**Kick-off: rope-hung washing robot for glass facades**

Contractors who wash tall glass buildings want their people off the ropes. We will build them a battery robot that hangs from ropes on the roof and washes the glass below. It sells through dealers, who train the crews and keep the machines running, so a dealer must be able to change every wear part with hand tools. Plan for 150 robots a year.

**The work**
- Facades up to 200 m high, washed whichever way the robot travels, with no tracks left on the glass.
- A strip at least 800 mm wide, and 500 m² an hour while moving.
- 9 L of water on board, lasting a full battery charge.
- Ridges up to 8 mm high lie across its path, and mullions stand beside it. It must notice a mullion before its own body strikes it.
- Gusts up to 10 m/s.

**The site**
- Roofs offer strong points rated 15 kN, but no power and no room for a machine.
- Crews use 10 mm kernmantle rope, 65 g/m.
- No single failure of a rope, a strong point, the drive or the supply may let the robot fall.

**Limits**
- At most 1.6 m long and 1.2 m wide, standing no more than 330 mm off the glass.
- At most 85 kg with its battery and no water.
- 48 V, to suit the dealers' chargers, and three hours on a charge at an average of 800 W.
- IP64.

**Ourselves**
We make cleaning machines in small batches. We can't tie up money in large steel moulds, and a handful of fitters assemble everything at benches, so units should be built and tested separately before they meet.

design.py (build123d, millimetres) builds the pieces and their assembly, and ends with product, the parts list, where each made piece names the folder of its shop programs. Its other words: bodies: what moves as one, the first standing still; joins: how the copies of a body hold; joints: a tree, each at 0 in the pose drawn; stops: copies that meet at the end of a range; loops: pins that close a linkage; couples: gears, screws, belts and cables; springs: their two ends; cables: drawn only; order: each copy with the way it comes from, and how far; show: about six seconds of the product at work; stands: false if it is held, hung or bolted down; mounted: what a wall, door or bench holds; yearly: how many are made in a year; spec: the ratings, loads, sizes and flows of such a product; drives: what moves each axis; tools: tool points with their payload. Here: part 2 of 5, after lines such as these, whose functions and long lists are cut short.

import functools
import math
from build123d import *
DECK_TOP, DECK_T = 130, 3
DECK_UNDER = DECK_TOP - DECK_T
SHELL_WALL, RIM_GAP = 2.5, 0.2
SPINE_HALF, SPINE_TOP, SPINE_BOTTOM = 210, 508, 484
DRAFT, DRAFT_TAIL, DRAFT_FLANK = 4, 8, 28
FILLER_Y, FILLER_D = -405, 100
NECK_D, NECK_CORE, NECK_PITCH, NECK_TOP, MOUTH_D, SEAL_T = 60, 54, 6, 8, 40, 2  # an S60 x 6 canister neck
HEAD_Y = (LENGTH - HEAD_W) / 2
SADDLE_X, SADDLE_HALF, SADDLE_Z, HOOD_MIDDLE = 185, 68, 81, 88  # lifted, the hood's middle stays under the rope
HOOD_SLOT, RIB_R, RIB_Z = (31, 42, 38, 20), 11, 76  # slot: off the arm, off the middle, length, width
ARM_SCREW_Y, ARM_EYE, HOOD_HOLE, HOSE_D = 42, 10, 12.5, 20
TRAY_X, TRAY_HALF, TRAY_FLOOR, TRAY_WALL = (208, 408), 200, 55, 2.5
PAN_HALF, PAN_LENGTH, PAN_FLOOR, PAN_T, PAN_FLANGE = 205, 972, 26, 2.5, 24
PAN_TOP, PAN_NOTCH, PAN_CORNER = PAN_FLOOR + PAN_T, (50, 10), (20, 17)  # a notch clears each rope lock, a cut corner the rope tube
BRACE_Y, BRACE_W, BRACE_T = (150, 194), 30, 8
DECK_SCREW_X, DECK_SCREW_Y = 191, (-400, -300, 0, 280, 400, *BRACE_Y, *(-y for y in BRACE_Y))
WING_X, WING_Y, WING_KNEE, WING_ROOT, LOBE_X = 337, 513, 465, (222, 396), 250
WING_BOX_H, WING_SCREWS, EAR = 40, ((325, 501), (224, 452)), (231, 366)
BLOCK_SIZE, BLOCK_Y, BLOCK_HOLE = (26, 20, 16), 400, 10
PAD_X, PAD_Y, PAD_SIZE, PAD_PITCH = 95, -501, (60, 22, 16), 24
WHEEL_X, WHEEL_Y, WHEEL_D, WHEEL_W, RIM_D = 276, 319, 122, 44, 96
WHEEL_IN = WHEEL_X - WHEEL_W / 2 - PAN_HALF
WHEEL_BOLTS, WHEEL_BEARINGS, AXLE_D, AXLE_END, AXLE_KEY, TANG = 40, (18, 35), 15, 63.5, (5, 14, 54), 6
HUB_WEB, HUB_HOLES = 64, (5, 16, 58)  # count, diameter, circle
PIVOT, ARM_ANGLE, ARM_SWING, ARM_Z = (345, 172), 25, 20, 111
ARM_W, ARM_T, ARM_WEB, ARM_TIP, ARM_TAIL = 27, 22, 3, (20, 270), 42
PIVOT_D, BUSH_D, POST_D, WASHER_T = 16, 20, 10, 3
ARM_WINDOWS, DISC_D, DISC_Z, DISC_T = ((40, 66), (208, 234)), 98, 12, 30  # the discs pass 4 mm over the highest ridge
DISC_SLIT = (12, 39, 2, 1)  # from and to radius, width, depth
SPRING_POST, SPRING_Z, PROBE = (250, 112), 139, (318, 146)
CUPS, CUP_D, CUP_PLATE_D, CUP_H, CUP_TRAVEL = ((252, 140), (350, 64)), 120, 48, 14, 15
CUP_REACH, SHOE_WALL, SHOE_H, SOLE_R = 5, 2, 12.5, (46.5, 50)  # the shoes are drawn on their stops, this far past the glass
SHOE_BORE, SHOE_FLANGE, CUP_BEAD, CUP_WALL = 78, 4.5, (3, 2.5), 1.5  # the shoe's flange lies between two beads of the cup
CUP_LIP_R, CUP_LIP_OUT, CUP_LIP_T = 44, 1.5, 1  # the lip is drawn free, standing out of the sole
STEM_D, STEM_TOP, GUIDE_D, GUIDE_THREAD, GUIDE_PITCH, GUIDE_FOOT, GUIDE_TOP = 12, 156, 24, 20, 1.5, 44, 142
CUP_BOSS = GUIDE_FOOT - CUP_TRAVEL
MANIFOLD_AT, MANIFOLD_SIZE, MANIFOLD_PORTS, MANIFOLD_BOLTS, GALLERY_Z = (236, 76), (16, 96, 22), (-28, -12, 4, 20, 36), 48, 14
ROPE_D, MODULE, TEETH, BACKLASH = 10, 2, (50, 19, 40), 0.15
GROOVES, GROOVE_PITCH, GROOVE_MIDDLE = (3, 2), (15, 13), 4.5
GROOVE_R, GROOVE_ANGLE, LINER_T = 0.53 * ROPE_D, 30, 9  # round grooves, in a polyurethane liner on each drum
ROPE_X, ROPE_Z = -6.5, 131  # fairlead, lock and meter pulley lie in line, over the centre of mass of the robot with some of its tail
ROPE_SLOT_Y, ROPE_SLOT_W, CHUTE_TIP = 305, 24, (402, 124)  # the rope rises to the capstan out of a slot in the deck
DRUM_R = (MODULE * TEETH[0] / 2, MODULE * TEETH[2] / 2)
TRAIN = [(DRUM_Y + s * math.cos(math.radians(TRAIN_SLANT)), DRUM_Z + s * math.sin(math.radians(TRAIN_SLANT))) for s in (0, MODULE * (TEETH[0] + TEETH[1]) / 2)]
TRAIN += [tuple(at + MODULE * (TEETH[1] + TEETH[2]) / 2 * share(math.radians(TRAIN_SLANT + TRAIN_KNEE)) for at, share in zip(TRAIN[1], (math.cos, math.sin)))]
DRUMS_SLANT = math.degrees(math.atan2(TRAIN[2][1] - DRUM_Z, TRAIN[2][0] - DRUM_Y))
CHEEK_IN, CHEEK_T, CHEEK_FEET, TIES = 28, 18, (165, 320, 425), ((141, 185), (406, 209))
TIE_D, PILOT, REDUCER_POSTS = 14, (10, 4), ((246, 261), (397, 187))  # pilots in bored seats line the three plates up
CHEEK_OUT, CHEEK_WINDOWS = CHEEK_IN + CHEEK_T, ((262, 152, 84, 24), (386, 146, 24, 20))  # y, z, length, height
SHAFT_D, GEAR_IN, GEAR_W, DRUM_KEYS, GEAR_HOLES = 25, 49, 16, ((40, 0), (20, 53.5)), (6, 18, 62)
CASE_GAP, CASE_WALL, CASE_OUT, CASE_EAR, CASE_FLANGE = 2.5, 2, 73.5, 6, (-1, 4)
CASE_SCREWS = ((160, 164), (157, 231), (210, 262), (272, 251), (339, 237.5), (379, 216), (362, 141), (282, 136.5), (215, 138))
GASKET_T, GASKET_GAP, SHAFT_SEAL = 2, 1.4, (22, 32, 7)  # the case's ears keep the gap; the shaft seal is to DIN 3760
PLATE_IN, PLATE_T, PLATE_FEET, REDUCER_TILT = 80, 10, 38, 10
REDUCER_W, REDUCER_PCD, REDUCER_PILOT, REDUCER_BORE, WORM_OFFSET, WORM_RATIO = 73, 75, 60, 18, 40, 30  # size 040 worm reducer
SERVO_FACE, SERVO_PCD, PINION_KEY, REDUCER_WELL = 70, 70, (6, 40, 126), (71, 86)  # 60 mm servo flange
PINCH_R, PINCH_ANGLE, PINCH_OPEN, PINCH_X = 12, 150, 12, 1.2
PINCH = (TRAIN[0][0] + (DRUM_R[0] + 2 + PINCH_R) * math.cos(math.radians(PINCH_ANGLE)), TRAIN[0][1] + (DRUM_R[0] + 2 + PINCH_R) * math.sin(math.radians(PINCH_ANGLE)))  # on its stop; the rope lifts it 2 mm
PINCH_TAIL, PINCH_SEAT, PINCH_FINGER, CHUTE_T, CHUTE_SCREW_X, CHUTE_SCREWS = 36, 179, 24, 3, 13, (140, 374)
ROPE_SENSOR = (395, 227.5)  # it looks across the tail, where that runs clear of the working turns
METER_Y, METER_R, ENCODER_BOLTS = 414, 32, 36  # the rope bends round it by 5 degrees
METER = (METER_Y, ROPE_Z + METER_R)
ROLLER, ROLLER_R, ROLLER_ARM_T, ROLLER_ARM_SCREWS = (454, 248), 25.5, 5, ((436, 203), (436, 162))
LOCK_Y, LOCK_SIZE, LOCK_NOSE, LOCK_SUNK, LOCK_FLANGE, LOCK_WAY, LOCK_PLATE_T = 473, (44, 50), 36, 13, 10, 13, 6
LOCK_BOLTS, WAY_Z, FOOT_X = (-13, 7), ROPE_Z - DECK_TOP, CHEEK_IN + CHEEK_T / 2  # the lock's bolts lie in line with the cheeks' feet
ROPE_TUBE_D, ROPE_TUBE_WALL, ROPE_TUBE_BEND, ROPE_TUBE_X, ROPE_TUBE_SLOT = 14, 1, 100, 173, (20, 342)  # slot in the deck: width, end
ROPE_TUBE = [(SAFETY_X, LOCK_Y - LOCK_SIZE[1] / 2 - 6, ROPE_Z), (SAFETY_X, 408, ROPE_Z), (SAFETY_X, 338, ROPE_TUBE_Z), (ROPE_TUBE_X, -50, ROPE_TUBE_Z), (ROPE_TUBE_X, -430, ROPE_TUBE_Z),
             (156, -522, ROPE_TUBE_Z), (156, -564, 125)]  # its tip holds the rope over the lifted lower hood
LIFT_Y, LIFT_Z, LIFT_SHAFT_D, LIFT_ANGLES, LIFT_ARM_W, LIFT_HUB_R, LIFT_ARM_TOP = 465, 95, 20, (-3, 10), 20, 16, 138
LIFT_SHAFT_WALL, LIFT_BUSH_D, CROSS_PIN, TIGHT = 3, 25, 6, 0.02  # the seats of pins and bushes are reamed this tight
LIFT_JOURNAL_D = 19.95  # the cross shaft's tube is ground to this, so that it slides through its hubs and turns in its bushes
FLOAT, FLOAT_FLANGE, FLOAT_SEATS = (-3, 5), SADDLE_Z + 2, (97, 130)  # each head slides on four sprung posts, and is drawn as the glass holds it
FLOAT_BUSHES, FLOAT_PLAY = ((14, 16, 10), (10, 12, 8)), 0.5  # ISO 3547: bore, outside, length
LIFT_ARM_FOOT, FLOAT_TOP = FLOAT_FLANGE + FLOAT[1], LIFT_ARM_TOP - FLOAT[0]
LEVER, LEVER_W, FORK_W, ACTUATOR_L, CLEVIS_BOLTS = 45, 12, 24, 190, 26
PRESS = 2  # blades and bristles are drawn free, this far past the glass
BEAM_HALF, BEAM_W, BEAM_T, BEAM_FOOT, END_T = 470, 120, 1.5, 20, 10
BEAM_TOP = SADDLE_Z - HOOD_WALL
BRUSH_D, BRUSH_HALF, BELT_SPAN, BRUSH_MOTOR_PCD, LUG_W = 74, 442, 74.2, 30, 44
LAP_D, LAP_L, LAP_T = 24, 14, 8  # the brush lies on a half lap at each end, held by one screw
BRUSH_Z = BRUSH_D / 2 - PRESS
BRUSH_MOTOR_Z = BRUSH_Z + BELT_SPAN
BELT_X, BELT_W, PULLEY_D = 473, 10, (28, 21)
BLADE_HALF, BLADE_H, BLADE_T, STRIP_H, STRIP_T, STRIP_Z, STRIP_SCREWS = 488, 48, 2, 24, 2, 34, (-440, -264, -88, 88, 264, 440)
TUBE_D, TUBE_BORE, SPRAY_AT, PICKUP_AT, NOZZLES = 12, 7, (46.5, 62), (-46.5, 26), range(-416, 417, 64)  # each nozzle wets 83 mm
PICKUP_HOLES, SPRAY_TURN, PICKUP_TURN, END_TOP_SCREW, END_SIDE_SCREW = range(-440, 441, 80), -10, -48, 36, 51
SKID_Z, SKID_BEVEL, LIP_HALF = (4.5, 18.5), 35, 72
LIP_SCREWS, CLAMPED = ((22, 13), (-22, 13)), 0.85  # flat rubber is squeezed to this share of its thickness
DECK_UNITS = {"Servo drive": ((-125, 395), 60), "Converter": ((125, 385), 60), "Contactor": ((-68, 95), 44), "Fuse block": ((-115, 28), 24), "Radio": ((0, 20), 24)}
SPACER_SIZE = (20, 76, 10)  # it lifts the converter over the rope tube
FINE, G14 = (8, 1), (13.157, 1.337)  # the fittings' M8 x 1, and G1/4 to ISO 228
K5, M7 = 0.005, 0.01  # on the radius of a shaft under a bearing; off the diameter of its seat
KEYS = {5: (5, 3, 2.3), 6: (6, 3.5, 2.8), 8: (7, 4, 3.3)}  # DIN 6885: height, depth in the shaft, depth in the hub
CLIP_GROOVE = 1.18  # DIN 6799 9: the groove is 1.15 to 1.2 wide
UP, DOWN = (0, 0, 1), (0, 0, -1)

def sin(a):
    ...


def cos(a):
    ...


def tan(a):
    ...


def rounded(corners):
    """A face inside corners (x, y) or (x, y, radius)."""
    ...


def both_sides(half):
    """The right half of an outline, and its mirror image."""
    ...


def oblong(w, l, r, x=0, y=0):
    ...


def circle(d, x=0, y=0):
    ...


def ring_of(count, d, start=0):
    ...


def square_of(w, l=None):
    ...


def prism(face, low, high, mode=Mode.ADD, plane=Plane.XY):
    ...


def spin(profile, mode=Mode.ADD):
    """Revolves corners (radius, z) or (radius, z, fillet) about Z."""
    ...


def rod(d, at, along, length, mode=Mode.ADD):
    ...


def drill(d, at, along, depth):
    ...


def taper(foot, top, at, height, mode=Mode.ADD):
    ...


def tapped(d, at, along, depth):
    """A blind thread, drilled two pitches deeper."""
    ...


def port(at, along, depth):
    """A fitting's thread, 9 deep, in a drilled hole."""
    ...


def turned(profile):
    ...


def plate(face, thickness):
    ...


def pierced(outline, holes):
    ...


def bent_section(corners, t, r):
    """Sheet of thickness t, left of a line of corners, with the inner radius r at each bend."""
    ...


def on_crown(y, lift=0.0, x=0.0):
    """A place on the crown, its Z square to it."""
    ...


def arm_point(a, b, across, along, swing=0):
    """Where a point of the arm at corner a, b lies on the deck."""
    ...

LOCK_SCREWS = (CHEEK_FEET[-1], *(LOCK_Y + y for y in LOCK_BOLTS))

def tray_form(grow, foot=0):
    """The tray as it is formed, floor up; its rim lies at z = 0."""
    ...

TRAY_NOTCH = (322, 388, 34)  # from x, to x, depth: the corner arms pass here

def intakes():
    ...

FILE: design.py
def make_pod_tray():
    with BuildPart() as tray:
        add(tray_form(0, RIM_GAP))
        add(tray_form(-TRAY_WALL, -10), mode=Mode.SUBTRACT)
        for s in (1, -1):
            prism(oblong(TRAY_NOTCH[1] - TRAY_NOTCH[0], 50, 0, -(TRAY_NOTCH[0] + TRAY_NOTCH[1]) / 2, s * (TRAY_HALF - 5)), 0, TRAY_NOTCH[2], Mode.SUBTRACT)
            for x, y in CUPS:
                drill(20.5, (-x, s * y, DECK_UNDER - TRAY_FLOOR), DOWN, 6)
        for slot in intakes():
            prism(slot, 0, DECK_UNDER - TRAY_FLOOR, Mode.SUBTRACT)
    return tray.part


def wing_box_plan(z, wall=0):
    """A wall's inner face runs on past the open side."""
    less = wall - z * tan(1)
    side = PAN_HALF + 3 + less - 4 * wall
    return Pos(0, 0, z) * rounded([(side, WING_ROOT[1] + 3 + less), (WING_ROOT[0] - 2 - 0.3 * less, WING_ROOT[1] + 3 + less, 4), (WING_X - 3 - less, WING_KNEE + 2 + 0.6 * less, 6 - less), (WING_X - 3 - less, WING_Y - 3 - less, 6 - less), (side, WING_Y - 3 - less)])


def round_floored(sections, r, from_x=-math.inf):
    """A moulded box's outer form, or the room in it."""
    with BuildPart(mode=Mode.PRIVATE) as room:
        loft(sections, ruled=True)
        fillet([edge for edge in room.faces().sort_by(Axis.Z)[0].edges() if edge.center().X > from_x], r)
    return room.part


def boss_roots(part, floor):
    return [edge for edge in part.edges().filter_by(GeomType.CIRCLE) if edge.is_closed and abs(edge.center().Z - floor) < 0.01]


def wing_box_form():
    with BuildPart() as form:
        add(round_floored([wing_box_plan(z) for z in (-WING_BOX_H, 0)], 3, PAN_HALF + 5))
        for x, y in WING_SCREWS:
            taper(4.2, 3.6, (x, y, -WING_BOX_H), WING_BOX_H - 15, Mode.SUBTRACT)
    return form.part


def make_wing_box():
    """Under a carrier wing, open toward the deck and the pan: the head's lines turn in it."""
    with BuildPart() as box:
        add(wing_box_form())
        add(round_floored([wing_box_plan(z, 2) for z in (2 - WING_BOX_H, 0)], 1), mode=Mode.SUBTRACT)
        for x, y in WING_SCREWS:
            taper(7.8, 7, (x, y, 2 - WING_BOX_H), WING_BOX_H - 2)
            taper(4.2, 3.6, (x, y, -WING_BOX_H), WING_BOX_H - 15, Mode.SUBTRACT)
            taper(2.5, 2.8, (x, y, -13), 13, Mode.SUBTRACT)
        fillet(boss_roots(box.part, 2 - WING_BOX_H), 0.6)
    return box.part


def make_wing_box_left():
    with BuildPart() as box:
        add(mirror(make_wing_box(), Plane.YZ, mode=Mode.PRIVATE))
    return box.part


BLOCK_FACE = SPINE_HALF - SHELL_WALL / cos(DRAFT) - DECK_SCREW_X


def block_thread():
    """Mouth and direction of the thread for the shell's screw."""
    return (BLOCK_FACE - BLOCK_SIZE[2] / 2 * tan(DRAFT), 0, BLOCK_SIZE[2] / 2 - SHELL_WALL * sin(DRAFT)), (-cos(DRAFT), 0, -sin(DRAFT))


def make_shell_block():
    _, w, h = BLOCK_SIZE
    with BuildPart() as block:
        prism(rounded([(-BLOCK_HOLE, 0), (BLOCK_FACE, 0), (BLOCK_FACE - h * tan(DRAFT), h), (-BLOCK_HOLE, h)]), -w / 2, w / 2, plane=Plane.XZ)
        drill(5.5, (0, 0, 0), UP, h)
        at, along = block_thread()
        tapped(4, Vector(at) - Vector(along), along, 10)
    return block.part


def make_stand_pad():
    """The trolley's posts bear between its two grooves."""
    w, l, h = PAD_SIZE
    with BuildPart() as stand:
        prism(oblong(w, l, 3), 0, h)
        for s in (1, -1):
            prism(oblong(5, l + 2, 0, x=s * 21), h - 5, h, Mode.SUBTRACT)
            drill(5.5, (s * PAD_PITCH / 2, 0, 0), UP, h)
    return stand.part


# Wheels


def keyseat(width, length, z, radius, s=1):
    """A DIN 6885 seat on the +X side of a shaft, or on the other."""
    depth = KEYS[width][1]
    prism(oblong(width, length, width / 2 - 0.01, y=z), *sorted((s * (radius - depth), s * (radius + 1))), Mode.SUBTRACT, Plane.YZ)


def keyway(width, radius, low, high):
    reach = radius + KEYS[width][2]
    prism(oblong(reach, width, 0, x=reach / 2), low, high, Mode.SUBTRACT)


def housing_profile():
    (inner, outer), seat = WHEEL_BEARINGS, (32 - M7) / 2
    return [(16.5, 0), (34, 0), (34, 5.5), (33.5, 6), (22, 6), (22, outer + 2), (19.5, outer + 9), (16.5, outer + 9), (seat, outer + 8.5), (seat, outer), (14, outer), (14, inner + 9), (seat, inner + 9), (seat, 0.5)]


def make_wheel_housing():
    with BuildPart() as housing:
        spin(housing_profile())
        for x, y in square_of(WHEEL_BOLTS):
            drill(5.5, (x, y, 0), UP, 6)
    return housing.part


def axle_profile():
    return [(0, 5), (9.5, 5), (10, 5.5), (10, WHEEL_BEARINGS[0]), (AXLE_D / 2 + K5, WHEEL_BEARINGS[0]), (AXLE_D / 2 + K5, AXLE_END - 0.5), (AXLE_D / 2 - 0.5, AXLE_END), (0, AXLE_END)]


def make_axle():
    with BuildPart() as axle:
        spin(axle_profile())
        prism(oblong(24, TANG, 0), 5, 14, Mode.SUBTRACT)
        keyseat(*AXLE_KEY, AXLE_D / 2)
        tapped(5, (0, 0, AXLE_END), DOWN, 13)
    return axle.part


def make_axle_spacer():
    return turned([(7.6, 0), (10, 0), (10, WHEEL_BEARINGS[1] - WHEEL_BEARINGS[0] - 9), (7.6, WHEEL_BEARINGS[1] - WHEEL_BEARINGS[0] - 9)])


def hub_profile():
    foot, out, bore = WHEEL_BEARINGS[1] + 9, WHEEL_IN + WHEEL_W, AXLE_D / 2 + 0.02
    return [(bore + 0.5, foot), (10, foot), (10, foot + 1), (14, foot + 1), (14, WHEEL_IN), (RIM_D / 2 - 0.5, WHEEL_IN), (RIM_D / 2, WHEEL_IN + 0.5), (RIM_D / 2, out - 0.5), (RIM_D / 2 - 0.5, out), (RIM_D / 2 - 3, out), (RIM_D / 2 - 5, HUB_WEB), (bore, HUB_WEB), (bore, foot + 0.5)]


def make_wheel_hub():
    count, d, pcd = HUB_HOLES
    with BuildPart() as hub:
        spin(hub_profile())
        keyway(AXLE_KEY[0], AXLE_D / 2, 0, HUB_WEB)
        for x, y in ring_of(count, pcd, 180):
            drill(d, (x, y, WHEEL_IN), UP, HUB_WEB - WHEEL_IN)
    return hub.part


def make_tyre():
    return turned([(RIM_D / 2, -WHEEL_W / 2), (WHEEL_D / 2 - 1, -WHEEL_W / 2, 4), (WHEEL_D / 2, -5), (WHEEL_D / 2, 5), (WHEEL_D / 2 - 1, WHEEL_W / 2, 4), (RIM_D / 2, WHEEL_W / 2)])


# Corner arms


def arm_outline():
    half, (x, y) = ARM_W / 2, ARM_TIP
    return rounded([(-11, -ARM_TAIL - 9.5, 9), (11, -ARM_TAIL - 9.5, 9), (17, -4, 30), (half, 30, 30), (half, y - 30, 12), (x + 15, y - 8, 12), (x + 15, y + 14, 12), (-half, y + 14, 20), (-half, 30, 30), (-17, -4, 30)])


def arm_pocket(low, high):
    return oblong(ARM_W - 6, high - low, 5.5, y=(low + high) / 2)


def make_corner_arm():
    """The same from both faces, so that one piece serves left and right."""
    with BuildPart() as arm:
        prism(arm_outline(), -ARM_T / 2, ARM_T / 2)
        for low, high in ARM_WINDOWS:
            prism(arm_pocket(low, high), -ARM_T / 2, ARM_T / 2, Mode.SUBTRACT)
        for low, high in ((ARM_WEB / 2, ARM_T / 2), (-ARM_T / 2, -ARM_WEB / 2)):
            prism(arm_pocket(ARM_WINDOWS[0][0], ARM_WINDOWS[1][1]), low, high, Mode.SUBTRACT)
        for d, x, y in ((BUSH_D, 0, 0), (POST_D, 0, -ARM_TAIL), (12, *ARM_TIP)):
            drill(d, (x, y, -ARM_T / 2), UP, ARM_T)
    return arm.part


ARM_FOOT, ARM_TOP = ARM_Z - ARM_T / 2, ARM_Z + ARM_T / 2


PIVOT_TOP = DECK_UNDER - WASHER_T


def make_arm_bush():
    """Its bore is drawn free, and closes by 0.07 as it is pressed in."""
    bore, r = PIVOT_D / 2 + 0.1, BUSH_D / 2 + 0.035
    return turned([(bore, ARM_FOOT - 0.5), (r - 0.4, ARM_FOOT - 0.5), (r, ARM_FOOT), (r, ARM_TOP), (14, ARM_TOP), (14, PIVOT_TOP - 0.2), (bore, PIVOT_TOP - 0.2)])


def pivot_profile():
    r = PIVOT_D / 2
    return [(0, ARM_FOOT - 3.6), (11.5, ARM_FOOT - 3.6), (12, ARM_FOOT - 3.1), (12, ARM_FOOT - 0.6), (r, ARM_FOOT - 0.6), (r, PIVOT_TOP - 0.5), (r - 0.5, PIVOT_TOP), (0, PIVOT_TOP)]


def make_arm_pivot():
    """Its screw clamps the deck between a wide washer and the brace."""
    with BuildPart() as pin:
        spin(pivot_profile())
        tapped(8, (0, 0, PIVOT_TOP), DOWN, 14)
    return pin.part


def brace_outline():
    (x, y), half, root = PIVOT, BRACE_W / 2, (BRACE_Y[1] - BRACE_Y[0]) / 2 + 8
    side = [(DECK_SCREW_X - 9, root, 6), (DECK_SCREW_X + 14, root, 10), (DECK_SCREW_X + 44, half, 20), (x + half, half, 14)]
    return rounded([*((u, y - v, r) for u, v, r in side), *((u, y + v, r) for u, v, r in reversed(side))])


BRACE_HOLES = [(8.4, *PIVOT), *((5.5, DECK_SCREW_X, y) for y in BRACE_Y)]


def make_arm_brace():
    """It carries the arm's moment from the pivot to the pan's wall.."""
    return plate(pierced(brace_outline(), [circle(*hole) for hole in BRACE_HOLES]), BRACE_T)


def make_tail_post():
    """It is the arm's stop, and the spring hooks in its groove."""
    r, seat = POST_D / 2, POST_D / 2 + 0.02
    return turned([(0, ARM_TOP - 12), (r - 0.4, ARM_TOP - 12), (seat, ARM_TOP - 11.5), (seat, ARM_TOP), (6, ARM_TOP), (6, ARM_TOP + 4), (r, ARM_TOP + 4), (r, SPRING_Z - 1), (r - 1.5, SPRING_Z - 1), (r - 1.5, SPRING_Z + 1), (r, SPRING_Z + 1), (r, SPRING_Z + 2.5), (r - 0.5, SPRING_Z + 3), (0, SPRING_Z + 3)])


def spring_post_profile():
    return [(0, DECK_TOP), (4, DECK_TOP), (4, SPRING_Z - 1), (3, SPRING_Z - 1), (3, SPRING_Z + 1), (4, SPRING_Z + 1), (4, SPRING_Z + 2.5), (3.5, SPRING_Z + 3), (0, SPRING_Z + 3)]


def make_spring_post():
    """The spring's other hook lies in its groove."""
    with BuildPart() as post:
        spin(spring_post_profile())
        tapped(4, (0, 0, DECK_TOP), UP, 8.5)
    return post.part


DISC_HUB = DISC_Z + 16
DISC_CLIP = DISC_HUB - 1.3


def post_profile():
    end, top = DISC_HUB - 4.2, DISC_Z + DISC_T + 0.2
    return [(0, end), (5.5, end), (5.98, end + 0.5), (5.98, DISC_CLIP), (4.5, DISC_CLIP), (4.5, DISC_CLIP + CLIP_GROOVE), (5.98, DISC_CLIP + CLIP_GROOVE), (5.98, top), (9, top), (9, ARM_FOOT), (5.98, ARM_FOOT), (5.98, ARM_TOP - 1), (5.5, ARM_TOP - 0.5), (0, ARM_TOP - 0.5)]


def make_disc_post():
    with BuildPart() as post:
        spin(post_profile())
        tapped(6, (0, 0, ARM_TOP - 0.5), DOWN, 14)
    return post.part


def disc_profile():
    top = DISC_Z + DISC_T
    return [(34, DISC_Z), (DISC_D / 2, DISC_Z, 4), (DISC_D / 2, top, 9), (6.5, top), (6.03, top - 0.5), (6.03, DISC_HUB), (32, DISC_HUB)]


def make_disc():
    inner, outer, width, depth = DISC_SLIT
    with BuildPart() as disc:
        spin(disc_profile())
        with BuildSketch(Plane.XY.offset(DISC_Z + DISC_T)):
            SlotCenterPoint(((inner + outer) / 2, 0), (outer, 0), width)
        extrude(amount=-depth, mode=Mode.SUBTRACT)
    return disc.part


SPRING_L = math.dist(SPRING_POST, arm_point(1, 1, 0, -ARM_TAIL)) - 4 - POST_D / 2


def make_arm_spring():
    return turned([(5.5, 0), (7.5, 0), (7.5, SPRING_L), (5.5, SPRING_L)])


# Suction


SHOE_SOLE = [(SOLE_R[0] - 1.5, SHOE_FLANGE), (SOLE_R[0] - 1, 1), (SOLE_R[0], 0), (SOLE_R[1], 0), (CUP_D / 2 - 0.1, 10), (CUP_D / 2, SHOE_H)]
# z of the cup starts at its lip's edge
SKIRT_H, CUP_GROOVE, CUP_RING = CUP_H + CUP_REACH + CUP_LIP_OUT, SHOE_FLANGE + CUP_LIP_OUT, SHOE_BORE / 2 - SHOE_WALL
SKIRT_INSIDE = [(CUP_LIP_R - CUP_LIP_T, 0), (SHOE_BORE / 2 - 0.5, CUP_GROOVE - CUP_BEAD[1]), (CUP_RING, CUP_GROOVE - CUP_BEAD[1]), (CUP_RING - 0.2, CUP_GROOVE + SHOE_WALL + CUP_BEAD[1] - CUP_WALL),
                (CUP_PLATE_D / 2 + 1.4, SKIRT_H - 9.2, 6 + CUP_WALL), (CUP_PLATE_D / 2 - 0.6, SKIRT_H - 2.5), (12, SKIRT_H - 2.5), (12, SKIRT_H)]


def make_cup_shoe():
    """This ring carries the cup's load on the glass, and its ramp rides over 10 mm. It is a wear part, buttoned into the cup's groove.."""
    r, bore, top = CUP_D / 2, SHOE_BORE / 2, SHOE_FLANGE + SHOE_WALL
    return turned([*SHOE_SOLE, (r - SHOE_WALL, SHOE_H), (r - SHOE_WALL - 0.1, 10.8), (r - 10.8, SHOE_WALL, 0.6), (SOLE_R[0] + 1, SHOE_WALL, 0.6), (SOLE_R[0] + 0.5, top, 1), (bore + 0.1, top), (bore, SHOE_FLANGE)])


def make_cup():
    """Self-lubricating EPDM, 50 Shore A. Its thin lip seals inside the sole and follows grit and warp. The hollow cone lets the shoe lie flat, and the vacuum draws it in until the stem pulls on its clip.."""
    (over, thick), root = CUP_BEAD, SHOE_BORE / 2 + 0.3
    low, high = CUP_GROOVE - thick, CUP_GROOVE + SHOE_WALL + thick
    beads = [(root + over, low, 1), (root + over, CUP_GROOVE), (root, CUP_GROOVE), (root, high - thick), (root + over, high - thick), (root + over, high, 1)]
    return turned([*reversed(SKIRT_INSIDE), (CUP_LIP_R, 0), (CUP_LIP_R, CUP_LIP_T - 0.1), (root + 1, low), *beads, (CUP_RING, high), (CUP_PLATE_D / 2 + 2.5, SKIRT_H - 7.9, 6), (CUP_PLATE_D / 2, SKIRT_H)])


def make_cup_plate():
    return turned([(5.5, CUP_H), (CUP_PLATE_D / 2, CUP_H), (CUP_PLATE_D / 2, CUP_H + 3.5), (CUP_PLATE_D / 2 - 0.5, CUP_H + 4), (7.5, CUP_H + 4), (7.5, CUP_BOSS), (5.8, CUP_BOSS), (5.5, CUP_BOSS - 0.3)])


def stem_profile():
    r = STEM_D / 2
    return [(3, CUP_H), (5.1, CUP_H), (5.52, CUP_H + 0.6), (5.52, CUP_BOSS), (r, CUP_BOSS), (r, GUIDE_TOP), (4.5, GUIDE_TOP), (4.5, GUIDE_TOP + CLIP_GROOVE), (r, GUIDE_TOP + CLIP_GROOVE), (r, STEM_TOP - 0.5), (r - 0.5, STEM_TOP), (3, STEM_TOP)]


def make_cup_stem():
    with BuildPart() as stem:
        spin(stem_profile())
        port((0, 0, STEM_TOP), DOWN, 11)
    return stem.part


def make_cup_guide():
    """One M20 x 1.5 nut draws its flange against the deck; another holds the tray on its lower shoulder."""
    seat, r, flange = TRAY_FLOOR + TRAY_WALL, GUIDE_THREAD / 2, DECK_UNDER - 4
    return turned([(6.15, GUIDE_FOOT), (r - 1, GUIDE_FOOT), (r, GUIDE_FOOT + 1), (r, seat - 2.5), (8.9, seat - 2.5), (8.9, seat), (GUIDE_D / 2, seat), (GUIDE_D / 2, flange), (15, flange), (15, DECK_UNDER),
                   (8.9, DECK_UNDER), (8.9, DECK_UNDER + 2.5), (r, DECK_UNDER + 2.5), (r, GUIDE_TOP - 1), (r - 1, GUIDE_TOP), (6.15, GUIDE_TOP)])


def make_cup_spring():
    return turned([(8, 0), (9, 0), (9, GUIDE_FOOT - CUP_H - 4), (8, GUIDE_FOOT - CUP_H - 4)])

def manifold_ports():
    """Mouth, direction and depth: the gallery's two ends, for the pressure sensor and a plug; then the pump's and the four cups' ports."""
    _, l, h = MANIFOLD_SIZE
    return [((0, -l / 2, GALLERY_Z), (0, 1, 0), l / 2 + 2), ((0, l / 2, GALLERY_Z), (0, -1, 0), l / 2 + 2), *(((0, y, h), DOWN, 11) for y in MANIFOLD_PORTS)]


def make_manifold():
    w, l, h = MANIFOLD_SIZE
    with BuildPart() as manifold:
        prism(oblong(w, l, 0), 0, h)
        for row in manifold_ports():
            port(*row)
        for s in (1, -1):
            tapped(4, (0, s * MANIFOLD_BOLTS / 2, 0), UP, 6.5)
    return manifold.part


# Climber; z of its round pieces runs toward the gears


def cheek_outline():
    return rounded([(132, DECK_TOP), (447, DECK_TOP), (447, 214, 10), (412, 220, 10), (401, 235, 7), (389, 235, 7), (377, 223, 10), (346, 245, 8), (333, 245, 8), (325, 239, 10), (291, 244, 12), (256, 275, 14), (186, 266, 40), (132, 218, 12)])


def cheek_holes(geared):
    """y, z, diameter of the through holes."""
    return [(*TRAIN[0], 44), (*TRAIN[2], 44), (*METER, 16), *((y, z, 6.6) for y, z in TIES), *((y, z, 5.5) for y, z in ROLLER_ARM_SCREWS), *([(*TRAIN[1], 20), *((y, z, 6.6) for y, z in REDUCER_POSTS)] if geared else [])]


def cheek_windows(geared):
    """None opens into the gear case."""
    return CHEEK_WINDOWS[1:] if geared else CHEEK_WINDOWS


def cheek_seats():
    """y, z, diameter and depth of the seats in the inner face: 6205, 608 and the ties' pilots."""
    return [(*TRAIN[0], 52 - M7, 15), (*TRAIN[2], 52 - M7, 15), (*METER, 22 - M7, 7), *((y, z, PILOT[0], PILOT[1] + 1) for y, z in TIES)]


def cheek(s):
    """The cheek on the side s, in the robot's own axes.."""
    with BuildPart() as part:
        holes = [*(circle(d, y, z) for y, z, d in cheek_holes(s < 0)), *(oblong(l, h, 9, y, z) for y, z, l, h in cheek_windows(s < 0))]
        prism(pierced(cheek_outline(), holes), *sorted((s * CHEEK_IN, s * CHEEK_OUT)), plane=Plane.YZ)
        for y, z, d, depth in cheek_seats():
            drill(d, (s * CHEEK_IN, y, z), (s, 0, 0), depth)
        for y in CHEEK_FEET:
            tapped(6, (s * FOOT_X, y, DECK_TOP), UP, 15)
        if s < 0:
            drill(28 - M7, (-CHEEK_OUT, *TRAIN[1]), (1, 0, 0), 8)
            for y, z in CASE_SCREWS:
                tapped(4, (-CHEEK_OUT, y, z), (1, 0, 0), 12)
            for y, z in REDUCER_POSTS:
                drill(PILOT[0], (-CHEEK_OUT, y, z), (1, 0, 0), PILOT[1] + 1)
        else:
            drill(FINE[0], (CHEEK_OUT, *ROPE_SENSOR), (-1, 0, 0), CHEEK_T)
            for a in (1, -1):
                tapped(3, (CHEEK_OUT, METER[0], METER[1] + a * ENCODER_BOLTS / 2), (-1, 0, 0), 8)
    return part.part


def make_gear_cheek():
    return cheek(-1)


def make_encoder_cheek():
    return cheek(1)


def tie_profile(half):
    r, end = PILOT[0] / 2 - 0.015, half + PILOT[1]
    side = [(TIE_D / 2, half), (r, half), (r, end - 0.5), (r - 0.5, end), (0, end)]
    return [*((x, -z) for x, z in reversed(side)), *side]


def tie(half):
    with BuildPart() as part:
        spin(tie_profile(half))
        for s in (1, -1):
            tapped(6, (0, 0, s * (half + PILOT[1])), (0, 0, -s), 14)
    return part.part


def make_cheek_tie():
    return tie(CHEEK_IN)


POST_HALF = (PLATE_IN - CHEEK_OUT) / 2


def make_reducer_post():
    return tie(POST_HALF)


def grooves(k):
    """x of a drum's grooves, in the order in which the rope takes them."""
    return [GROOVE_MIDDLE + (n - (GROOVES[k] - 1) / 2) * GROOVE_PITCH[k] for n in range(GROOVES[k])]


def rope_groove(rim, z):
    """The rope lies on its round floor, clear of both flanks, with its centre level with the rim."""
    depth = ROPE_D / 2 - GROOVE_R + GROOVE_R / sin(GROOVE_ANGLE / 2)
    half = (depth + 1) * tan(GROOVE_ANGLE / 2)
    spin([(rim + 1, z - half), (rim - depth, z, GROOVE_R), (rim + 1, z + half)], Mode.SUBTRACT)


DRUM_HALF, DRUM_HOLES = CHEEK_IN - 1, ring_of(GEAR_HOLES[0], 56, 30)


def drum_profile(k):
    rim, half, bore = DRUM_R[k] - LINER_T, DRUM_HALF, SHAFT_D / 2 + 0.02
    return [(bore + 0.5, -CHEEK_IN), (16.5, -CHEEK_IN), (16.5, -half), (rim, -half), (rim, half), (16.5, half), (16.5, CHEEK_IN), (bore + 0.5, CHEEK_IN), (bore, CHEEK_IN - 0.5), (bore, 0.5 - CHEEK_IN)]


def drum(k):
    with BuildPart() as part:
        spin(drum_profile(k))
        keyway(8, SHAFT_D / 2, -CHEEK_IN, CHEEK_IN)
        if k == 0:
            for x, y in DRUM_HOLES:
                drill(GEAR_HOLES[1], (x, y, -CHEEK_IN), UP, 2 * CHEEK_IN)
    return part.part


def make_capstan_drum():
    return drum(0)


def make_return_drum():
    return drum(1)


def liner(k):
    """Polyether polyurethane, 90 Shore A, moulded onto the drum's blasted and primed rim. It grips a wet rope without wedging it.."""
    with BuildPart() as part:
        prism(pierced(circle(2 * DRUM_R[k]), [circle(2 * (DRUM_R[k] - LINER_T))]), -DRUM_HALF, DRUM_HALF)
        for x in grooves(k):
            rope_groove(DRUM_R[k], -x)
    return part.part


def make_capstan_liner():
    return liner(0)


def make_return_liner():
    return liner(1)


SHAFT_END, GEAR_BORE = GEAR_IN + GEAR_W - 0.5, SHAFT_D + 0.04


def shaft_profile():
    return [(0, -CHEEK_OUT), (15.5, -CHEEK_OUT), (16, 0.5 - CHEEK_OUT), (16, -CHEEK_IN - 15), (SHAFT_D / 2 + K5, -CHEEK_IN - 15), (SHAFT_D / 2 + K5, SHAFT_END - 0.8), (SHAFT_D / 2 - 0.8, SHAFT_END), (0, SHAFT_END)]


def make_drum_shaft():
    with BuildPart() as shaft:
        spin(shaft_profile())
        for length, z in DRUM_KEYS:
            keyseat(8, length, z, SHAFT_D / 2)
        keyseat(8, *DRUM_KEYS[1], SHAFT_D / 2, -1)  # two keys drive each gear: 100 MPa at the rated torque
        tapped(8, (0, 0, SHAFT_END), DOWN, 16)
    return shaft.part


def gear_outline(teeth):
    """Involute teeth of 20 degrees; one is centred on +X."""
    pitch = MODULE * teeth / 2
    base, tip, root = pitch * cos(20), pitch + MODULE, pitch - 1.25 * MODULE

    def involute(r):
        pressure = math.acos(min(1, base / r))
        return math.tan(pressure) - pressure

    def at(r, side, k):
        angle = 2 * math.pi * k / teeth + side * ((math.pi * MODULE / 2 - BACKLASH) / (2 * pitch) + involute(pitch) - involute(r))
        return Vector(r * math.cos(angle), r * math.sin(angle))

    low, edges = max(base, root), []
    for k in range(teeth):
        for side in (-1, 1):
            edges.append(Edge.make_spline([at(low + (tip - low) * f, side, k) for f in (0, 0.15, 0.4, 0.7, 1)]))
            if low > root:
                edges.append(Edge.make_line(at(root, side, k), at(low, side, k)))
        edges += [Edge.make_line(at(tip, -1, k), at(tip, 1, k)), Edge.make_line(at(root, 1, k), at(root, -1, k + 1))]
    return Face(Wire(edges))


def gear_profile(k, over=0):
    """over: what is left in the bore for grinding."""
    bore, tip, top = GEAR_BORE / 2, MODULE * (TEETH[k] + 2) / 2, GEAR_IN + GEAR_W
    return [(bore + 0.5, CHEEK_IN + 15), (16.5, CHEEK_IN + 15), (16.5, CHEEK_IN + 16), (19, CHEEK_IN + 16), (19, GEAR_IN), (tip, GEAR_IN), (tip, top), (bore - over, top), (bore - over, CHEEK_IN + 15.5 + over)]


def gear(k):
    with BuildPart() as part:
        spin(gear_profile(k))
        prism(gear_outline(TEETH[k]), 0, GEAR_IN + GEAR_W, Mode.INTERSECT)
        prism(oblong(SHAFT_D + 2 * KEYS[8][2], 8, 0), 0, GEAR_IN + GEAR_W, Mode.SUBTRACT)
        if k == 0:
            for x, y in ring_of(GEAR_HOLES[0], GEAR_HOLES[2], 30):
                drill(GEAR_HOLES[1], (x, y, GEAR_IN), UP, GEAR_W)
    return part.part


def make_capstan_gear():
    return gear(0)


def make_return_gear():
    return gear(2)


PLATE_OUT = PLATE_IN + PLATE_T


def pinion_profile(over=0):
    """over: what is left on the journals for grinding."""
    tip, end, top = MODULE * (TEETH[1] + 2) / 2, PLATE_OUT + REDUCER_W - 4, GEAR_IN + GEAR_W + 1
    nose, r, collar = 6 + K5 + over, REDUCER_BORE / 2 - 0.01 + over, SHAFT_SEAL[0] / 2 + over
    return [(0, CHEEK_OUT - 8), (nose - over - 0.5, CHEEK_OUT - 8), (nose, CHEEK_OUT - 7.5 + over), (nose, CHEEK_OUT), (8, CHEEK_OUT), (8, GEAR_IN - 1, 0.8), (tip, GEAR_IN - 1), (tip, top), (12, top, 1),
            (12, top + 3), (collar, top + 3), (collar, PLATE_OUT - 5.5), (collar - 1, PLATE_OUT - 2.5), (r, PLATE_OUT - 2.5), (r, end - 0.5 - over), (r - over - 0.5, end), (0, end)]


def make_pinion():
    with BuildPart() as pinion:
        spin(pinion_profile())
        prism(gear_outline(TEETH[1]), 0, PLATE_OUT + REDUCER_W, Mode.INTERSECT)
        keyseat(*PINION_KEY, REDUCER_BORE / 2)
    return pinion.part


def gear_case_face(grow):
    """An arc round each drum's gear, and the two lines that touch both."""
    large, small = (MODULE * (TEETH[k] + 2) / 2 + CASE_GAP + grow for k in (0, 2))
    angle = math.degrees(math.acos((large - small) / math.dist(TRAIN[0], TRAIN[2])))
    left, right = ([(y + r * cos(DRUMS_SLANT + a), z + r * sin(DRUMS_SLANT + a)) for a in (angle, middle, -angle)] for (y, z), r, middle in ((TRAIN[0], large, 180), (TRAIN[2], small, 0)))
    return Face(Wire([Edge.make_three_point_arc(*left), Edge.make_line(left[2], right[2]), Edge.make_three_point_arc(*right[::-1]), Edge.make_line(right[0], left[0])]))


def case_flange():
    return pierced(gear_case_face(CASE_FLANGE[1]), [gear_case_face(CASE_FLANGE[0])])


def make_gear_case():
    """It keeps fingers and water off the gears, and their grease off the rope.."""
    (_, seal, deep), foot = SHAFT_SEAL, -CHEEK_OUT - GASKET_GAP
    with BuildPart() as case:
        prism(gear_case_face(CASE_WALL), -CASE_OUT, foot, plane=Plane.YZ)
        fillet(case.faces().sort_by(Axis.X)[0].edges(), 2 * CASE_WALL)
        prism(gear_case_face(0), CASE_WALL - CASE_OUT, foot, Mode.SUBTRACT, Plane.YZ)
        prism(case_flange(), -CHEEK_OUT - CASE_EAR, foot, plane=Plane.YZ)
        for y, z in CASE_SCREWS:
            rod(12, (foot, y, z), (-1, 0, 0), CASE_EAR - GASKET_GAP)
            rod(7.5, (foot, y, z), (1, 0, 0), GASKET_GAP)
            drill(4.5, (-CHEEK_OUT, y, z), (-1, 0, 0), CASE_EAR)
        for y, z in TRAIN[::2]:  # room for the shafts' screws
            rod(21, (-CASE_OUT, y, z), (-1, 0, 0), 6)
            drill(21 - 2 * CASE_WALL, (CASE_WALL - CASE_OUT, y, z), (-1, 0, 0), 6)
        rod(seal + 8, (-CASE_OUT, *TRAIN[1]), (-1, 0, 0), deep + 1)
        drill(seal - 0.4, (-CASE_OUT, *TRAIN[1]), (-1, 0, 0), deep + 1)
        chamfer(case.faces().sort_by(Axis.X)[0].inner_wires()[0].edges(), 0.8)
        drill(26, (-CASE_OUT, *TRAIN[1]), (1, 0, 0), CASE_WALL)
    return case.part


def make_case_gasket():
    """Its eyes go over the studs under the case's ears.."""
    with BuildPart() as gasket:
        prism(case_flange(), 0, GASKET_T)
        for y, z in CASE_SCREWS:
            rod(12, (y, z, 0), UP, GASKET_T)
            drill(7.5, (y, z, 0), UP, GASKET_T)
    return gasket.part


REDUCER_BOLTS = ring_of(4, REDUCER_PCD, 45 - REDUCER_TILT)


def reducer_plate_face():
    (y, z), ((y1, z1), (y2, z2)) = TRAIN[1], REDUCER_POSTS
    outline = rounded([(y - 47, DECK_TOP), (y + 47, DECK_TOP), (y + 47, z2 - 10, 12), (y2 + 10, z2 - 10, 9), (y2 + 10, z2 + 10, 9), (y + 47, z2 + 18, 12), (y + 47, z + 42, 20), (y + 8, z + 44, 20), (y1 + 10, z1 + 10, 9), (y - 47, z1 + 10, 9)])
    return pierced(outline, [circle(REDUCER_PILOT, y, z), *(circle(6.6, y + u, z + v) for u, v in REDUCER_BOLTS), *(circle(6.6, *post) for post in REDUCER_POSTS)])


def make_reducer_plate():
    with BuildPart() as part:
        prism(reducer_plate_face(), -PLATE_OUT, -PLATE_IN, plane=Plane.YZ)
        for y, z in REDUCER_POSTS:
            drill(PILOT[0], (-PLATE_IN, y, z), (-1, 0, 0), PILOT[1] + 1)
        for s in (1, -1):
            tapped(5, (-PLATE_IN - PLATE_T / 2, TRAIN[1][0] + s * PLATE_FEET, DECK_TOP), UP, 15)
    return part.part


def make_lock_plate():
    """Under the deck: it leads the rope lock's pull into a cheek.."""
    low, *_, high = LOCK_SCREWS
    return plate(pierced(oblong(24, high - low + 22, 6, y=(low + high) / 2), [circle(6.6, 0, y) for y in LOCK_SCREWS]), LOCK_PLATE_T)


def make_rope_tube():
    """Seamless, with a drawn bore. It leads the safety rope's pushed end through the robot, and keeps the running rope off hoses and wires.."""
    run = corner_points(ROPE_TUBE, ROPE_TUBE_BEND)
    with BuildPart() as tube:
        with BuildLine():
            for k, ((_, start, along), (_, end, _)) in enumerate(zip(run, run[1:])):
                if k % 2:
                    TangentArc(start, end, tangent=along)
                else:
                    Line(start, end)
        with BuildSketch(Plane(ROPE_TUBE[0], z_dir=(0, -1, 0))):
            Circle(ROPE_TUBE_D / 2)
            Circle(ROPE_TUBE_D / 2 - ROPE_TUBE_WALL, mode=Mode.SUBTRACT)
        sweep()
    return tube.part


def make_converter_spacer():
    w, l, h = SPACER_SIZE
    return plate(pierced(oblong(w, l, 0), [circle(4.5, 0, s * DECK_UNITS["Converter"][1] / 2) for s in (1, -1)]), h)


def make_meter_pulley():
    """The rope turns it on its way in, so that the encoder sees the true travel."""
    with BuildPart() as pulley:
        spin([(6, -9), (METER_R, -9), (METER_R, 9), (6.4, 9), (6, 8.6)])
        rope_groove(METER_R, 0)
    return pulley.part


def make_meter_shaft():
    seat = [(r, z - ROPE_X) for r, z in ((6, -12), (7, -12), (7, -9), (6.018, -9), (6.018, 9), (5.9, 10))]
    return turned([(0, -CHEEK_OUT + 4), (3.7, -CHEEK_OUT + 4), (4.004, -CHEEK_OUT + 4.3), (4.004, -CHEEK_IN), (6, -CHEEK_IN), *seat, (5.9, CHEEK_IN), (4.004, CHEEK_IN), (4.004, CHEEK_IN + 6.7), (3.7, CHEEK_IN + 7), (0, CHEEK_IN + 7)])


PINCH_SPRING = (PINCH_X + LEVER_W / 2, TIES[0][0] - PINCH_TAIL)


def make_pinch_lever():
    """It swings on the lower tie and presses the last turn into its groove."""
    (y, z), (y1, z1) = TIES[0], PINCH
    arms = rounded([(y - 62, PINCH_SEAT, 3), (y + 7, PINCH_SEAT), (y + 8, z + 22, 20), (y1 + 7, z1 - 3, 6), (y1 + 7, z1 + 8, 6), (y1 - 9, z1 + 8, 6), (y - 9, z + 24, 20), (y - 9, z + 8, 6), (y - 62, z + 3, 3)])
    with BuildPart() as lever:
        for face in (arms, oblong(6, PINCH_FINGER, 0, y, z - PINCH_FINGER / 2), circle(8, y, z - PINCH_FINGER)):
            prism(face, PINCH_X, PINCH_X + LEVER_W, plane=Plane.YZ)
        rod(TIE_D + 6, (0.3 - CHEEK_IN, y, z), (1, 0, 0), 2 * CHEEK_IN - 0.6)
        rod(16, (*PINCH_SPRING, PINCH_SEAT), UP, 4)
        rod(9, (*PINCH_SPRING, PINCH_SEAT), DOWN, 5)
        drill(TIE_D + 0.4, (-CHEEK_IN, y, z), (1, 0, 0), 2 * CHEEK_IN)
        drill(8.2, (PINCH_X, y1, z1), (1, 0, 0), LEVER_W)
    return lever.part


PINCH_SPRING_L = PINCH_SEAT - DECK_TOP - CHUTE_T


def make_pinch_spring():
    return turned([(5, 0), (7, 0), (7, PINCH_SPRING_L), (5, PINCH_SPRING_L)])


def make_rope_chute():
    """It leads a pushed rope end under both drums, and seats and stops the pinch lever's spring and finger.."""
    (y, z), floor, side = TIES[0], DECK_TOP + CHUTE_T, CHEEK_IN - 0.5
    (y0, z0), (y2, z2), (r0, r2) = TRAIN[0], TRAIN[2], (r + 8 for r in DRUM_R)
    swing, edge, back, beside = PINCH_FINGER * sin(PINCH_OPEN), grooves(0)[0] - 7, y2 + r2 + 4, ROPE_X + 10.5
    with BuildPart() as chute:
        prism(rounded([(y - 46, DECK_TOP), (back, DECK_TOP), (back, floor), (y0 + 40, floor), (y0, z0 - r0 + 1), (y + 26, z - 19), (y - 10, z - 19), (y - 10, floor), (y - 46, floor)]), edge, side, plane=Plane.YZ)
        prism(rounded([(y2 - 30, floor), (back, floor), (back, z2 - 4), (y2 + 20, z2 - 4), (y2 - 6, z2 - r2 + 1)]), beside, side, plane=Plane.YZ)
        prism(rounded([(y2 + 26, z2 - 42), (y2 + 47, z2 - 42), (y2 + 42, z2 - 26), (y2 + 26, z2 - 26)]), grooves(1)[0] - 6, beside, plane=Plane.YZ)  # over the rope, between drum and meter pulley
        for face in (circle(2 * r0, y0, z0), circle(2 * r2, y2, z2), oblong(8 + swing, 24, 0, y + swing / 2, z - PINCH_FINGER + 6), circle(16, y + 21, floor + 10)):
            prism(face, -side, side, Mode.SUBTRACT, Plane.YZ)
        lane, (tip, low) = (edge, ROPE_X + 6.5), CHUTE_TIP  # its tongue dips through the deck's slot, under the rope
        prism(rounded([(ROPE_SLOT_Y + 3, DECK_TOP), (tip, DECK_TOP), (tip, floor), (ROPE_SLOT_Y + 3, floor)]), *lane, Mode.SUBTRACT, Plane.YZ)
        prism(rounded([(ROPE_SLOT_Y + 1, DECK_UNDER), (tip, low - CHUTE_T), (tip, low), (ROPE_SLOT_Y + 3, floor), (ROPE_SLOT_Y + 1, floor)]), *lane, plane=Plane.YZ)
        rod(9, (*PINCH_SPRING, floor), UP, 10)
        for at in CHUTE_SCREWS:
            drill(2.8, (CHUTE_SCREW_X, at, DECK_TOP), UP, 13)
    return chute.part


ROLLER_HALF, ROLLER_VEE = CHEEK_IN - ROLLER_ARM_T, (27, 6, ROLLER_R - ROPE_D / 2, 4)  # the rope lies on the groove's floor
TAIL_X = 15  # the groove keeps the tail beside the return drum's last turn


def make_tail_roller():
    half, (rim, wide, root, narrow) = ROLLER_HALF - 0.3, ROLLER_VEE
    return turned([(4.05, -half), (rim, -half), (rim, TAIL_X - wide), (root, TAIL_X - narrow), (root, TAIL_X + narrow), (rim, TAIL_X + wide), (rim, half), (4.05, half)])


def roller_arm_outline():
    (y, z), (y1, z1), (y0, z0) = ROLLER, *ROLLER_ARM_SCREWS
    return rounded([(y0 - 10, z0 - 10, 6), (y0 + 10, z0 - 10, 6), (y1 + 10, z1 - 4, 20), (y + 22, z - 14, 20), (y + 22, z + 22, 20), (y - 22, z + 22, 20), (y - 22, z - 20, 20), (y1 - 10, z1 + 4, 20)])


def make_roller_arm():
    return plate(pierced(roller_arm_outline(), [circle(8.1, *ROLLER), *(circle(5, y, z) for y, z in ROLLER_ARM_SCREWS)]), ROLLER_ARM_T)


def headed_pin(grip):
    """An 8 mm pin with a head, and a groove for a DIN 6799 6 clip."""
    return turned([(0, -grip - 2.6), (3.7, -grip - 2.6), (4, -grip - 2.3), (4, -grip - 0.9), (3, -grip - 0.9), (3, -grip - 0.1), (4, -grip - 0.1), (4, 0), (6, 0), (6, 1), (5.5, 1.4), (0, 1.4)])


def make_roller_pin():
    return headed_pin(2 * CHEEK_IN)


# Head lifts


def make_clevis_pin():
    return headed_pin(FORK_W)


HUB_PLACES = (-SADDLE_X, 0, SADDLE_X)


def pin_hole(x=0):
    """A pressed pull dowel holds each hub on the cross shaft without play. It lies across the actuator's push, where the bending leaves the metal idle."""
    drill(CROSS_PIN - TIGHT, (x, 0, LIFT_HUB_R), DOWN, 2 * LIFT_HUB_R + 3)


def make_lift_shaft():
    with BuildPart() as shaft:
        prism(pierced(circle(LIFT_JOURNAL_D), [circle(LIFT_SHAFT_D - 2 * LIFT_SHAFT_WALL)]), -PAN_HALF - 2, PAN_HALF + 2, plane=Plane.YZ)
        for x in HUB_PLACES:
            pin_hole(x)
    return shaft.part


def make_lift_bush():
    inside, bore, r = SADDLE_X + LIFT_ARM_W / 2 + 0.2 - PAN_HALF, LIFT_SHAFT_D / 2 + 0.08, LIFT_BUSH_D / 2 + 0.03
    return turned([(bore, inside), (15, inside), (15, -PAN_T), (r, -PAN_T), (r, 1.5), (r - 0.5, 2), (bore, 2)])


def lift_arm_face():
    r, foot, top, middle = LIFT_HUB_R, LIFT_ARM_FOOT - LIFT_Z, LIFT_ARM_TOP - LIFT_Z, HEAD_Y - LIFT_Y
    outline = rounded([(-r, -r, 8), (r, -r, 12), (r + 16, foot, 12), (middle + 56, foot), (middle + 56, top, 4), (middle - 56, top, 8), (56, r, 16), (-r, r, 8)])
    return pierced(outline, [circle(LIFT_SHAFT_D + 0.03), circle(2 * RIB_R + 4, middle, RIB_Z + FLOAT[1] - LIFT_Z), oblong(58, 26, 8, middle, top - 21)])


SPRING_BORE = FLOAT_BUSHES[0][0] + 0.5


def make_lift_arm():
    (_, large, long), (_, small, _) = FLOAT_BUSHES
    with BuildPart() as arm:
        prism(lift_arm_face(), -LIFT_ARM_W / 2, LIFT_ARM_W / 2, plane=Plane.YZ)
        for s in (1, -1):
            for d, top in ((small - TIGHT, LIFT_ARM_TOP), (SPRING_BORE, FLOAT_SEATS[1]), (large - TIGHT, LIFT_ARM_FOOT + long)):
                drill(d, (0, HEAD_Y - LIFT_Y + s * ARM_SCREW_Y, LIFT_ARM_FOOT - LIFT_Z), UP, top - LIFT_ARM_FOOT)
        drill(ARM_EYE, (0, HEAD_Y - LIFT_Y, LIFT_ARM_TOP - LIFT_Z), DOWN, 12)
        pin_hole()
    return arm.part


def make_float_post():
    """It stands on the beam, keeps the hood under its flange without squeezing it, and slides in the arm's two bushes with play enough for the head to tilt.."""
    (large, small), seat = ((bore - FLOAT_PLAY) / 2 for bore, _, _ in FLOAT_BUSHES), FLOAT_SEATS[0]
    return turned([(3.1, BEAM_TOP), (6, BEAM_TOP), (6, SADDLE_Z), (9, SADDLE_Z), (9, FLOAT_FLANGE), (large, FLOAT_FLANGE), (large, seat - 0.3), (large - 0.3, seat), (small, seat), (small, FLOAT_TOP - 0.3), (small - 0.3, FLOAT_TOP), (3.1, FLOAT_TOP)])


FLOAT_SPRING_D, FLOAT_WIRE, FLOAT_SPRING_L = 13.7, 1.2, FLOAT_SEATS[1] - FLOAT_SEATS[0]


def make_float_spring():
    r = FLOAT_SPRING_D / 2
    return turned([(r - FLOAT_WIRE, 0), (r, 0), (r, FLOAT_SPRING_L), (r - FLOAT_WIRE, FLOAT_SPRING_L)])


def lever_face():
    r = LIFT_HUB_R
    return pierced(rounded(both_sides([(9, -LEVER - 9, 8), (r, -r, 12), (r, r, 8)])), [circle(LIFT_SHAFT_D + 0.03), circle(8.1, 0, -LEVER)])


def make_lift_lever():
    with BuildPart() as lever:
        prism(lever_face(), -LEVER_W / 2, LEVER_W / 2, plane=Plane.YZ)
        pin_hole()
    return lever.part


CLEVIS_PIN = LIFT_Z - LEVER - PAN_TOP


def make_clevis():
    with BuildPart() as clevis:
        prism(oblong(FORK_W, 40, 0), 0, CLEVIS_PIN + 10)
        prism(oblong(LEVER_W + 0.4, 42, 0), 11, CLEVIS_PIN + 10, Mode.SUBTRACT)
        drill(8.1, (-FORK_W / 2, 0, CLEVIS_PIN), (1, 0, 0), FORK_W)
        for s in (1, -1):
            drill(5, (0, s * CLEVIS_BOLTS / 2, 0), UP, 11)
    return clevis.part


# Heads

END_X = BEAM_HALF - END_T / 2


def beam_top_holes():
    """x, y, diameter."""
    return [*((x, y, 8.7) for x, y in square_of(2 * SADDLE_X, 2 * ARM_SCREW_Y)), *((x, y, 4.5) for x, y in square_of(2 * END_X, 2 * END_TOP_SCREW))]


def beam_wall_holes():
    """x, z, diameter."""
    return [*((x, STRIP_Z, 5.4) for x in STRIP_SCREWS), *((s * END_X, END_SIDE_SCREW, 4.5) for s in (1, -1))]


def beam_notch():
    return oblong(2 * END_T + 1, LUG_W + 12, 0, x=BEAM_HALF)


BEAM_LINE = [(BEAM_W / 2, BEAM_FOOT), (BEAM_W / 2, BEAM_TOP), (-BEAM_W / 2, BEAM_TOP), (-BEAM_W / 2, BEAM_FOOT)]


def make_head_beam():
    half = BEAM_W / 2
    with BuildPart() as beam:
        prism(bent_section(BEAM_LINE, BEAM_T, BEAM_T), -BEAM_HALF, BEAM_HALF, plane=Plane.YZ)
        prism(beam_notch(), BEAM_TOP - BEAM_T, BEAM_TOP, Mode.SUBTRACT)
        for x, y, d in beam_top_holes():
            drill(d, (x, y, BEAM_TOP), DOWN, BEAM_T)
        for x, z, d in beam_wall_holes():
            drill(d, (x, -half, z), (0, 1, 0), BEAM_W)
    return beam.part


def end_plate_face(driven):
    half, top = BEAM_W / 2 - BEAM_T, BEAM_TOP - BEAM_T
    lug = [(LUG_W / 2, top, 5.5), (LUG_W / 2, BRUSH_MOTOR_Z + 20, 10)] if driven else []
    motor = [circle(22, 0, BRUSH_MOTOR_Z), *(circle(3.4, y, BRUSH_MOTOR_Z + z) for y, z in ring_of(4, BRUSH_MOTOR_PCD, 45))] if driven else []
    return pierced(rounded(both_sides([(half, 8, 4), (half, top, 3), *lug])), [circle(22, 0, BRUSH_Z), circle(TUBE_D + 0.2, *SPRAY_AT), circle(TUBE_D + 0.2, *PICKUP_AT), *motor])


def end_plate_threads():
    """Mouth and direction of the M4 threads for the beam's screws."""
    return [row for s in (1, -1) for row in (((0, s * END_TOP_SCREW, BEAM_TOP - BEAM_T), DOWN), ((0, s * (BEAM_W / 2 - BEAM_T), END_SIDE_SCREW), (0, -s, 0)))]


def tube_threads():
    """Mouth and direction of the M4 threads for the set screws that hold the tubes."""
    return [((0, s * (BEAM_W / 2 - BEAM_T), z), (0, -s, 0)) for s, z in ((1, SPRAY_AT[1]), (-1, PICKUP_AT[1]))]


def end_plate(s):
    with BuildPart() as part:
        prism(end_plate_face(s > 0), -END_T / 2, END_T / 2, plane=Plane.YZ)
        drill(28 - M7, (-s * END_T / 2, 0, BRUSH_Z), (s, 0, 0), 8)  # 6001 bearing
        for at, along in end_plate_threads():
            tapped(4, at, along, 10)
        for y, z in LIP_SCREWS:
            drill(4, (-END_T / 2, y, z), (1, 0, 0), END_T)
        for at, along in tube_threads():
            drill(4, at, along, BEAM_W / 2 - BEAM_T - SPRAY_AT[0])
    return part.part


def make_drive_end():
    return end_plate(1)


def make_idle_end():
    return end_plate(-1)


STUB_END, STUB_FLAT = BELT_X + BELT_W + 1 - BRUSH_HALF, 5


def stub_profile():
    seat = BEAM_HALF - END_T - BRUSH_HALF
    return [(0, 0.5), (LAP_D / 2, 0.5), (LAP_D / 2, seat - 1), (8, seat - 1), (8, seat), (6 + K5, seat), (6 + K5, STUB_END - 0.5), (5.5, STUB_END), (0, STUB_END)]


def make_brush_stub():
    with BuildPart() as stub:
        spin(stub_profile())
        prism(oblong(4, 14, 0, x=STUB_FLAT + 2), BELT_X - 1 - BRUSH_HALF, STUB_END, Mode.SUBTRACT)
        prism(oblong(LAP_D, LAP_D, 0, x=LAP_D / 2), 0, LAP_L, Mode.SUBTRACT)
        drill(5, (0, 0, LAP_L / 2), (-1, 0, 0), LAP_D / 2)
    return stub.part


def make_blade():
    """Its slots are open: with the screws slackened it is set level, or drawn out toward the glass."""
    slots = [oblong(4.5, BLADE_H, 2.2, x, STRIP_Z + BLADE_H / 2 - 2.25) for x in STRIP_SCREWS]
    return plate(pierced(oblong(2 * BLADE_HALF, BLADE_H, 0, y=BLADE_H / 2 - PRESS), slots), BLADE_T)


def make_end_lip():
    """It lies across the blades' ends and closes the trough, however far they bend."""
    high = SKID_Z[1] + PRESS
    return plate(pierced(oblong(2 * LIP_HALF, high, 2, y=high / 2 - PRESS), [circle(4.5, y, z) for y, z in LIP_SCREWS]), BLADE_T)


SKID_W = BLADE_HALF - BEAM_HALF


def make_skid():
    """It carries the end lip, and meets the glass before any metal can.."""
    low, high = SKID_Z
    with BuildPart() as skid:
        prism(rounded(both_sides([(BEAM_W / 2 - (high - low) * tan(SKID_BEVEL), low), (BEAM_W / 2, high)])), 0, SKID_W)
        for y, z in LIP_SCREWS:
            drill(4.5, (y, z, 0), UP, SKID_W)
    return skid.part


def make_blade_strip():
    return plate(pierced(oblong(2 * BLADE_HALF, STRIP_H, 2, y=STRIP_Z), [circle(4.5, x, STRIP_Z) for x in STRIP_SCREWS]), STRIP_T)


def head_tube(holes):
    with BuildPart() as tube:
        prism(pierced(circle(TUBE_D), [circle(TUBE_BORE)]), -BEAM_HALF, BEAM_HALF, plane=Plane.YZ)
        for x in holes:
            drill(4, (x, 0, -TUBE_D / 2), UP, TUBE_D / 2)
        for s in (1, -1):
            port((s * BEAM_HALF, 0, 0), (-s, 0, 0), 11)
    return tube.part


def make_spray_bar():
    return head_tube(NOZZLES)

def make_pickup_tube():
    """Its twelve nozzles dip to the lower blade and draw air at 30 m/s, so that each lifts water though the others are dry."""
    return head_tube(PICKUP_HOLES)


# Tank and controller

FILLER, MOUTH = on_crown(FILLER_Y), on_crown(FILLER_Y, NECK_TOP)
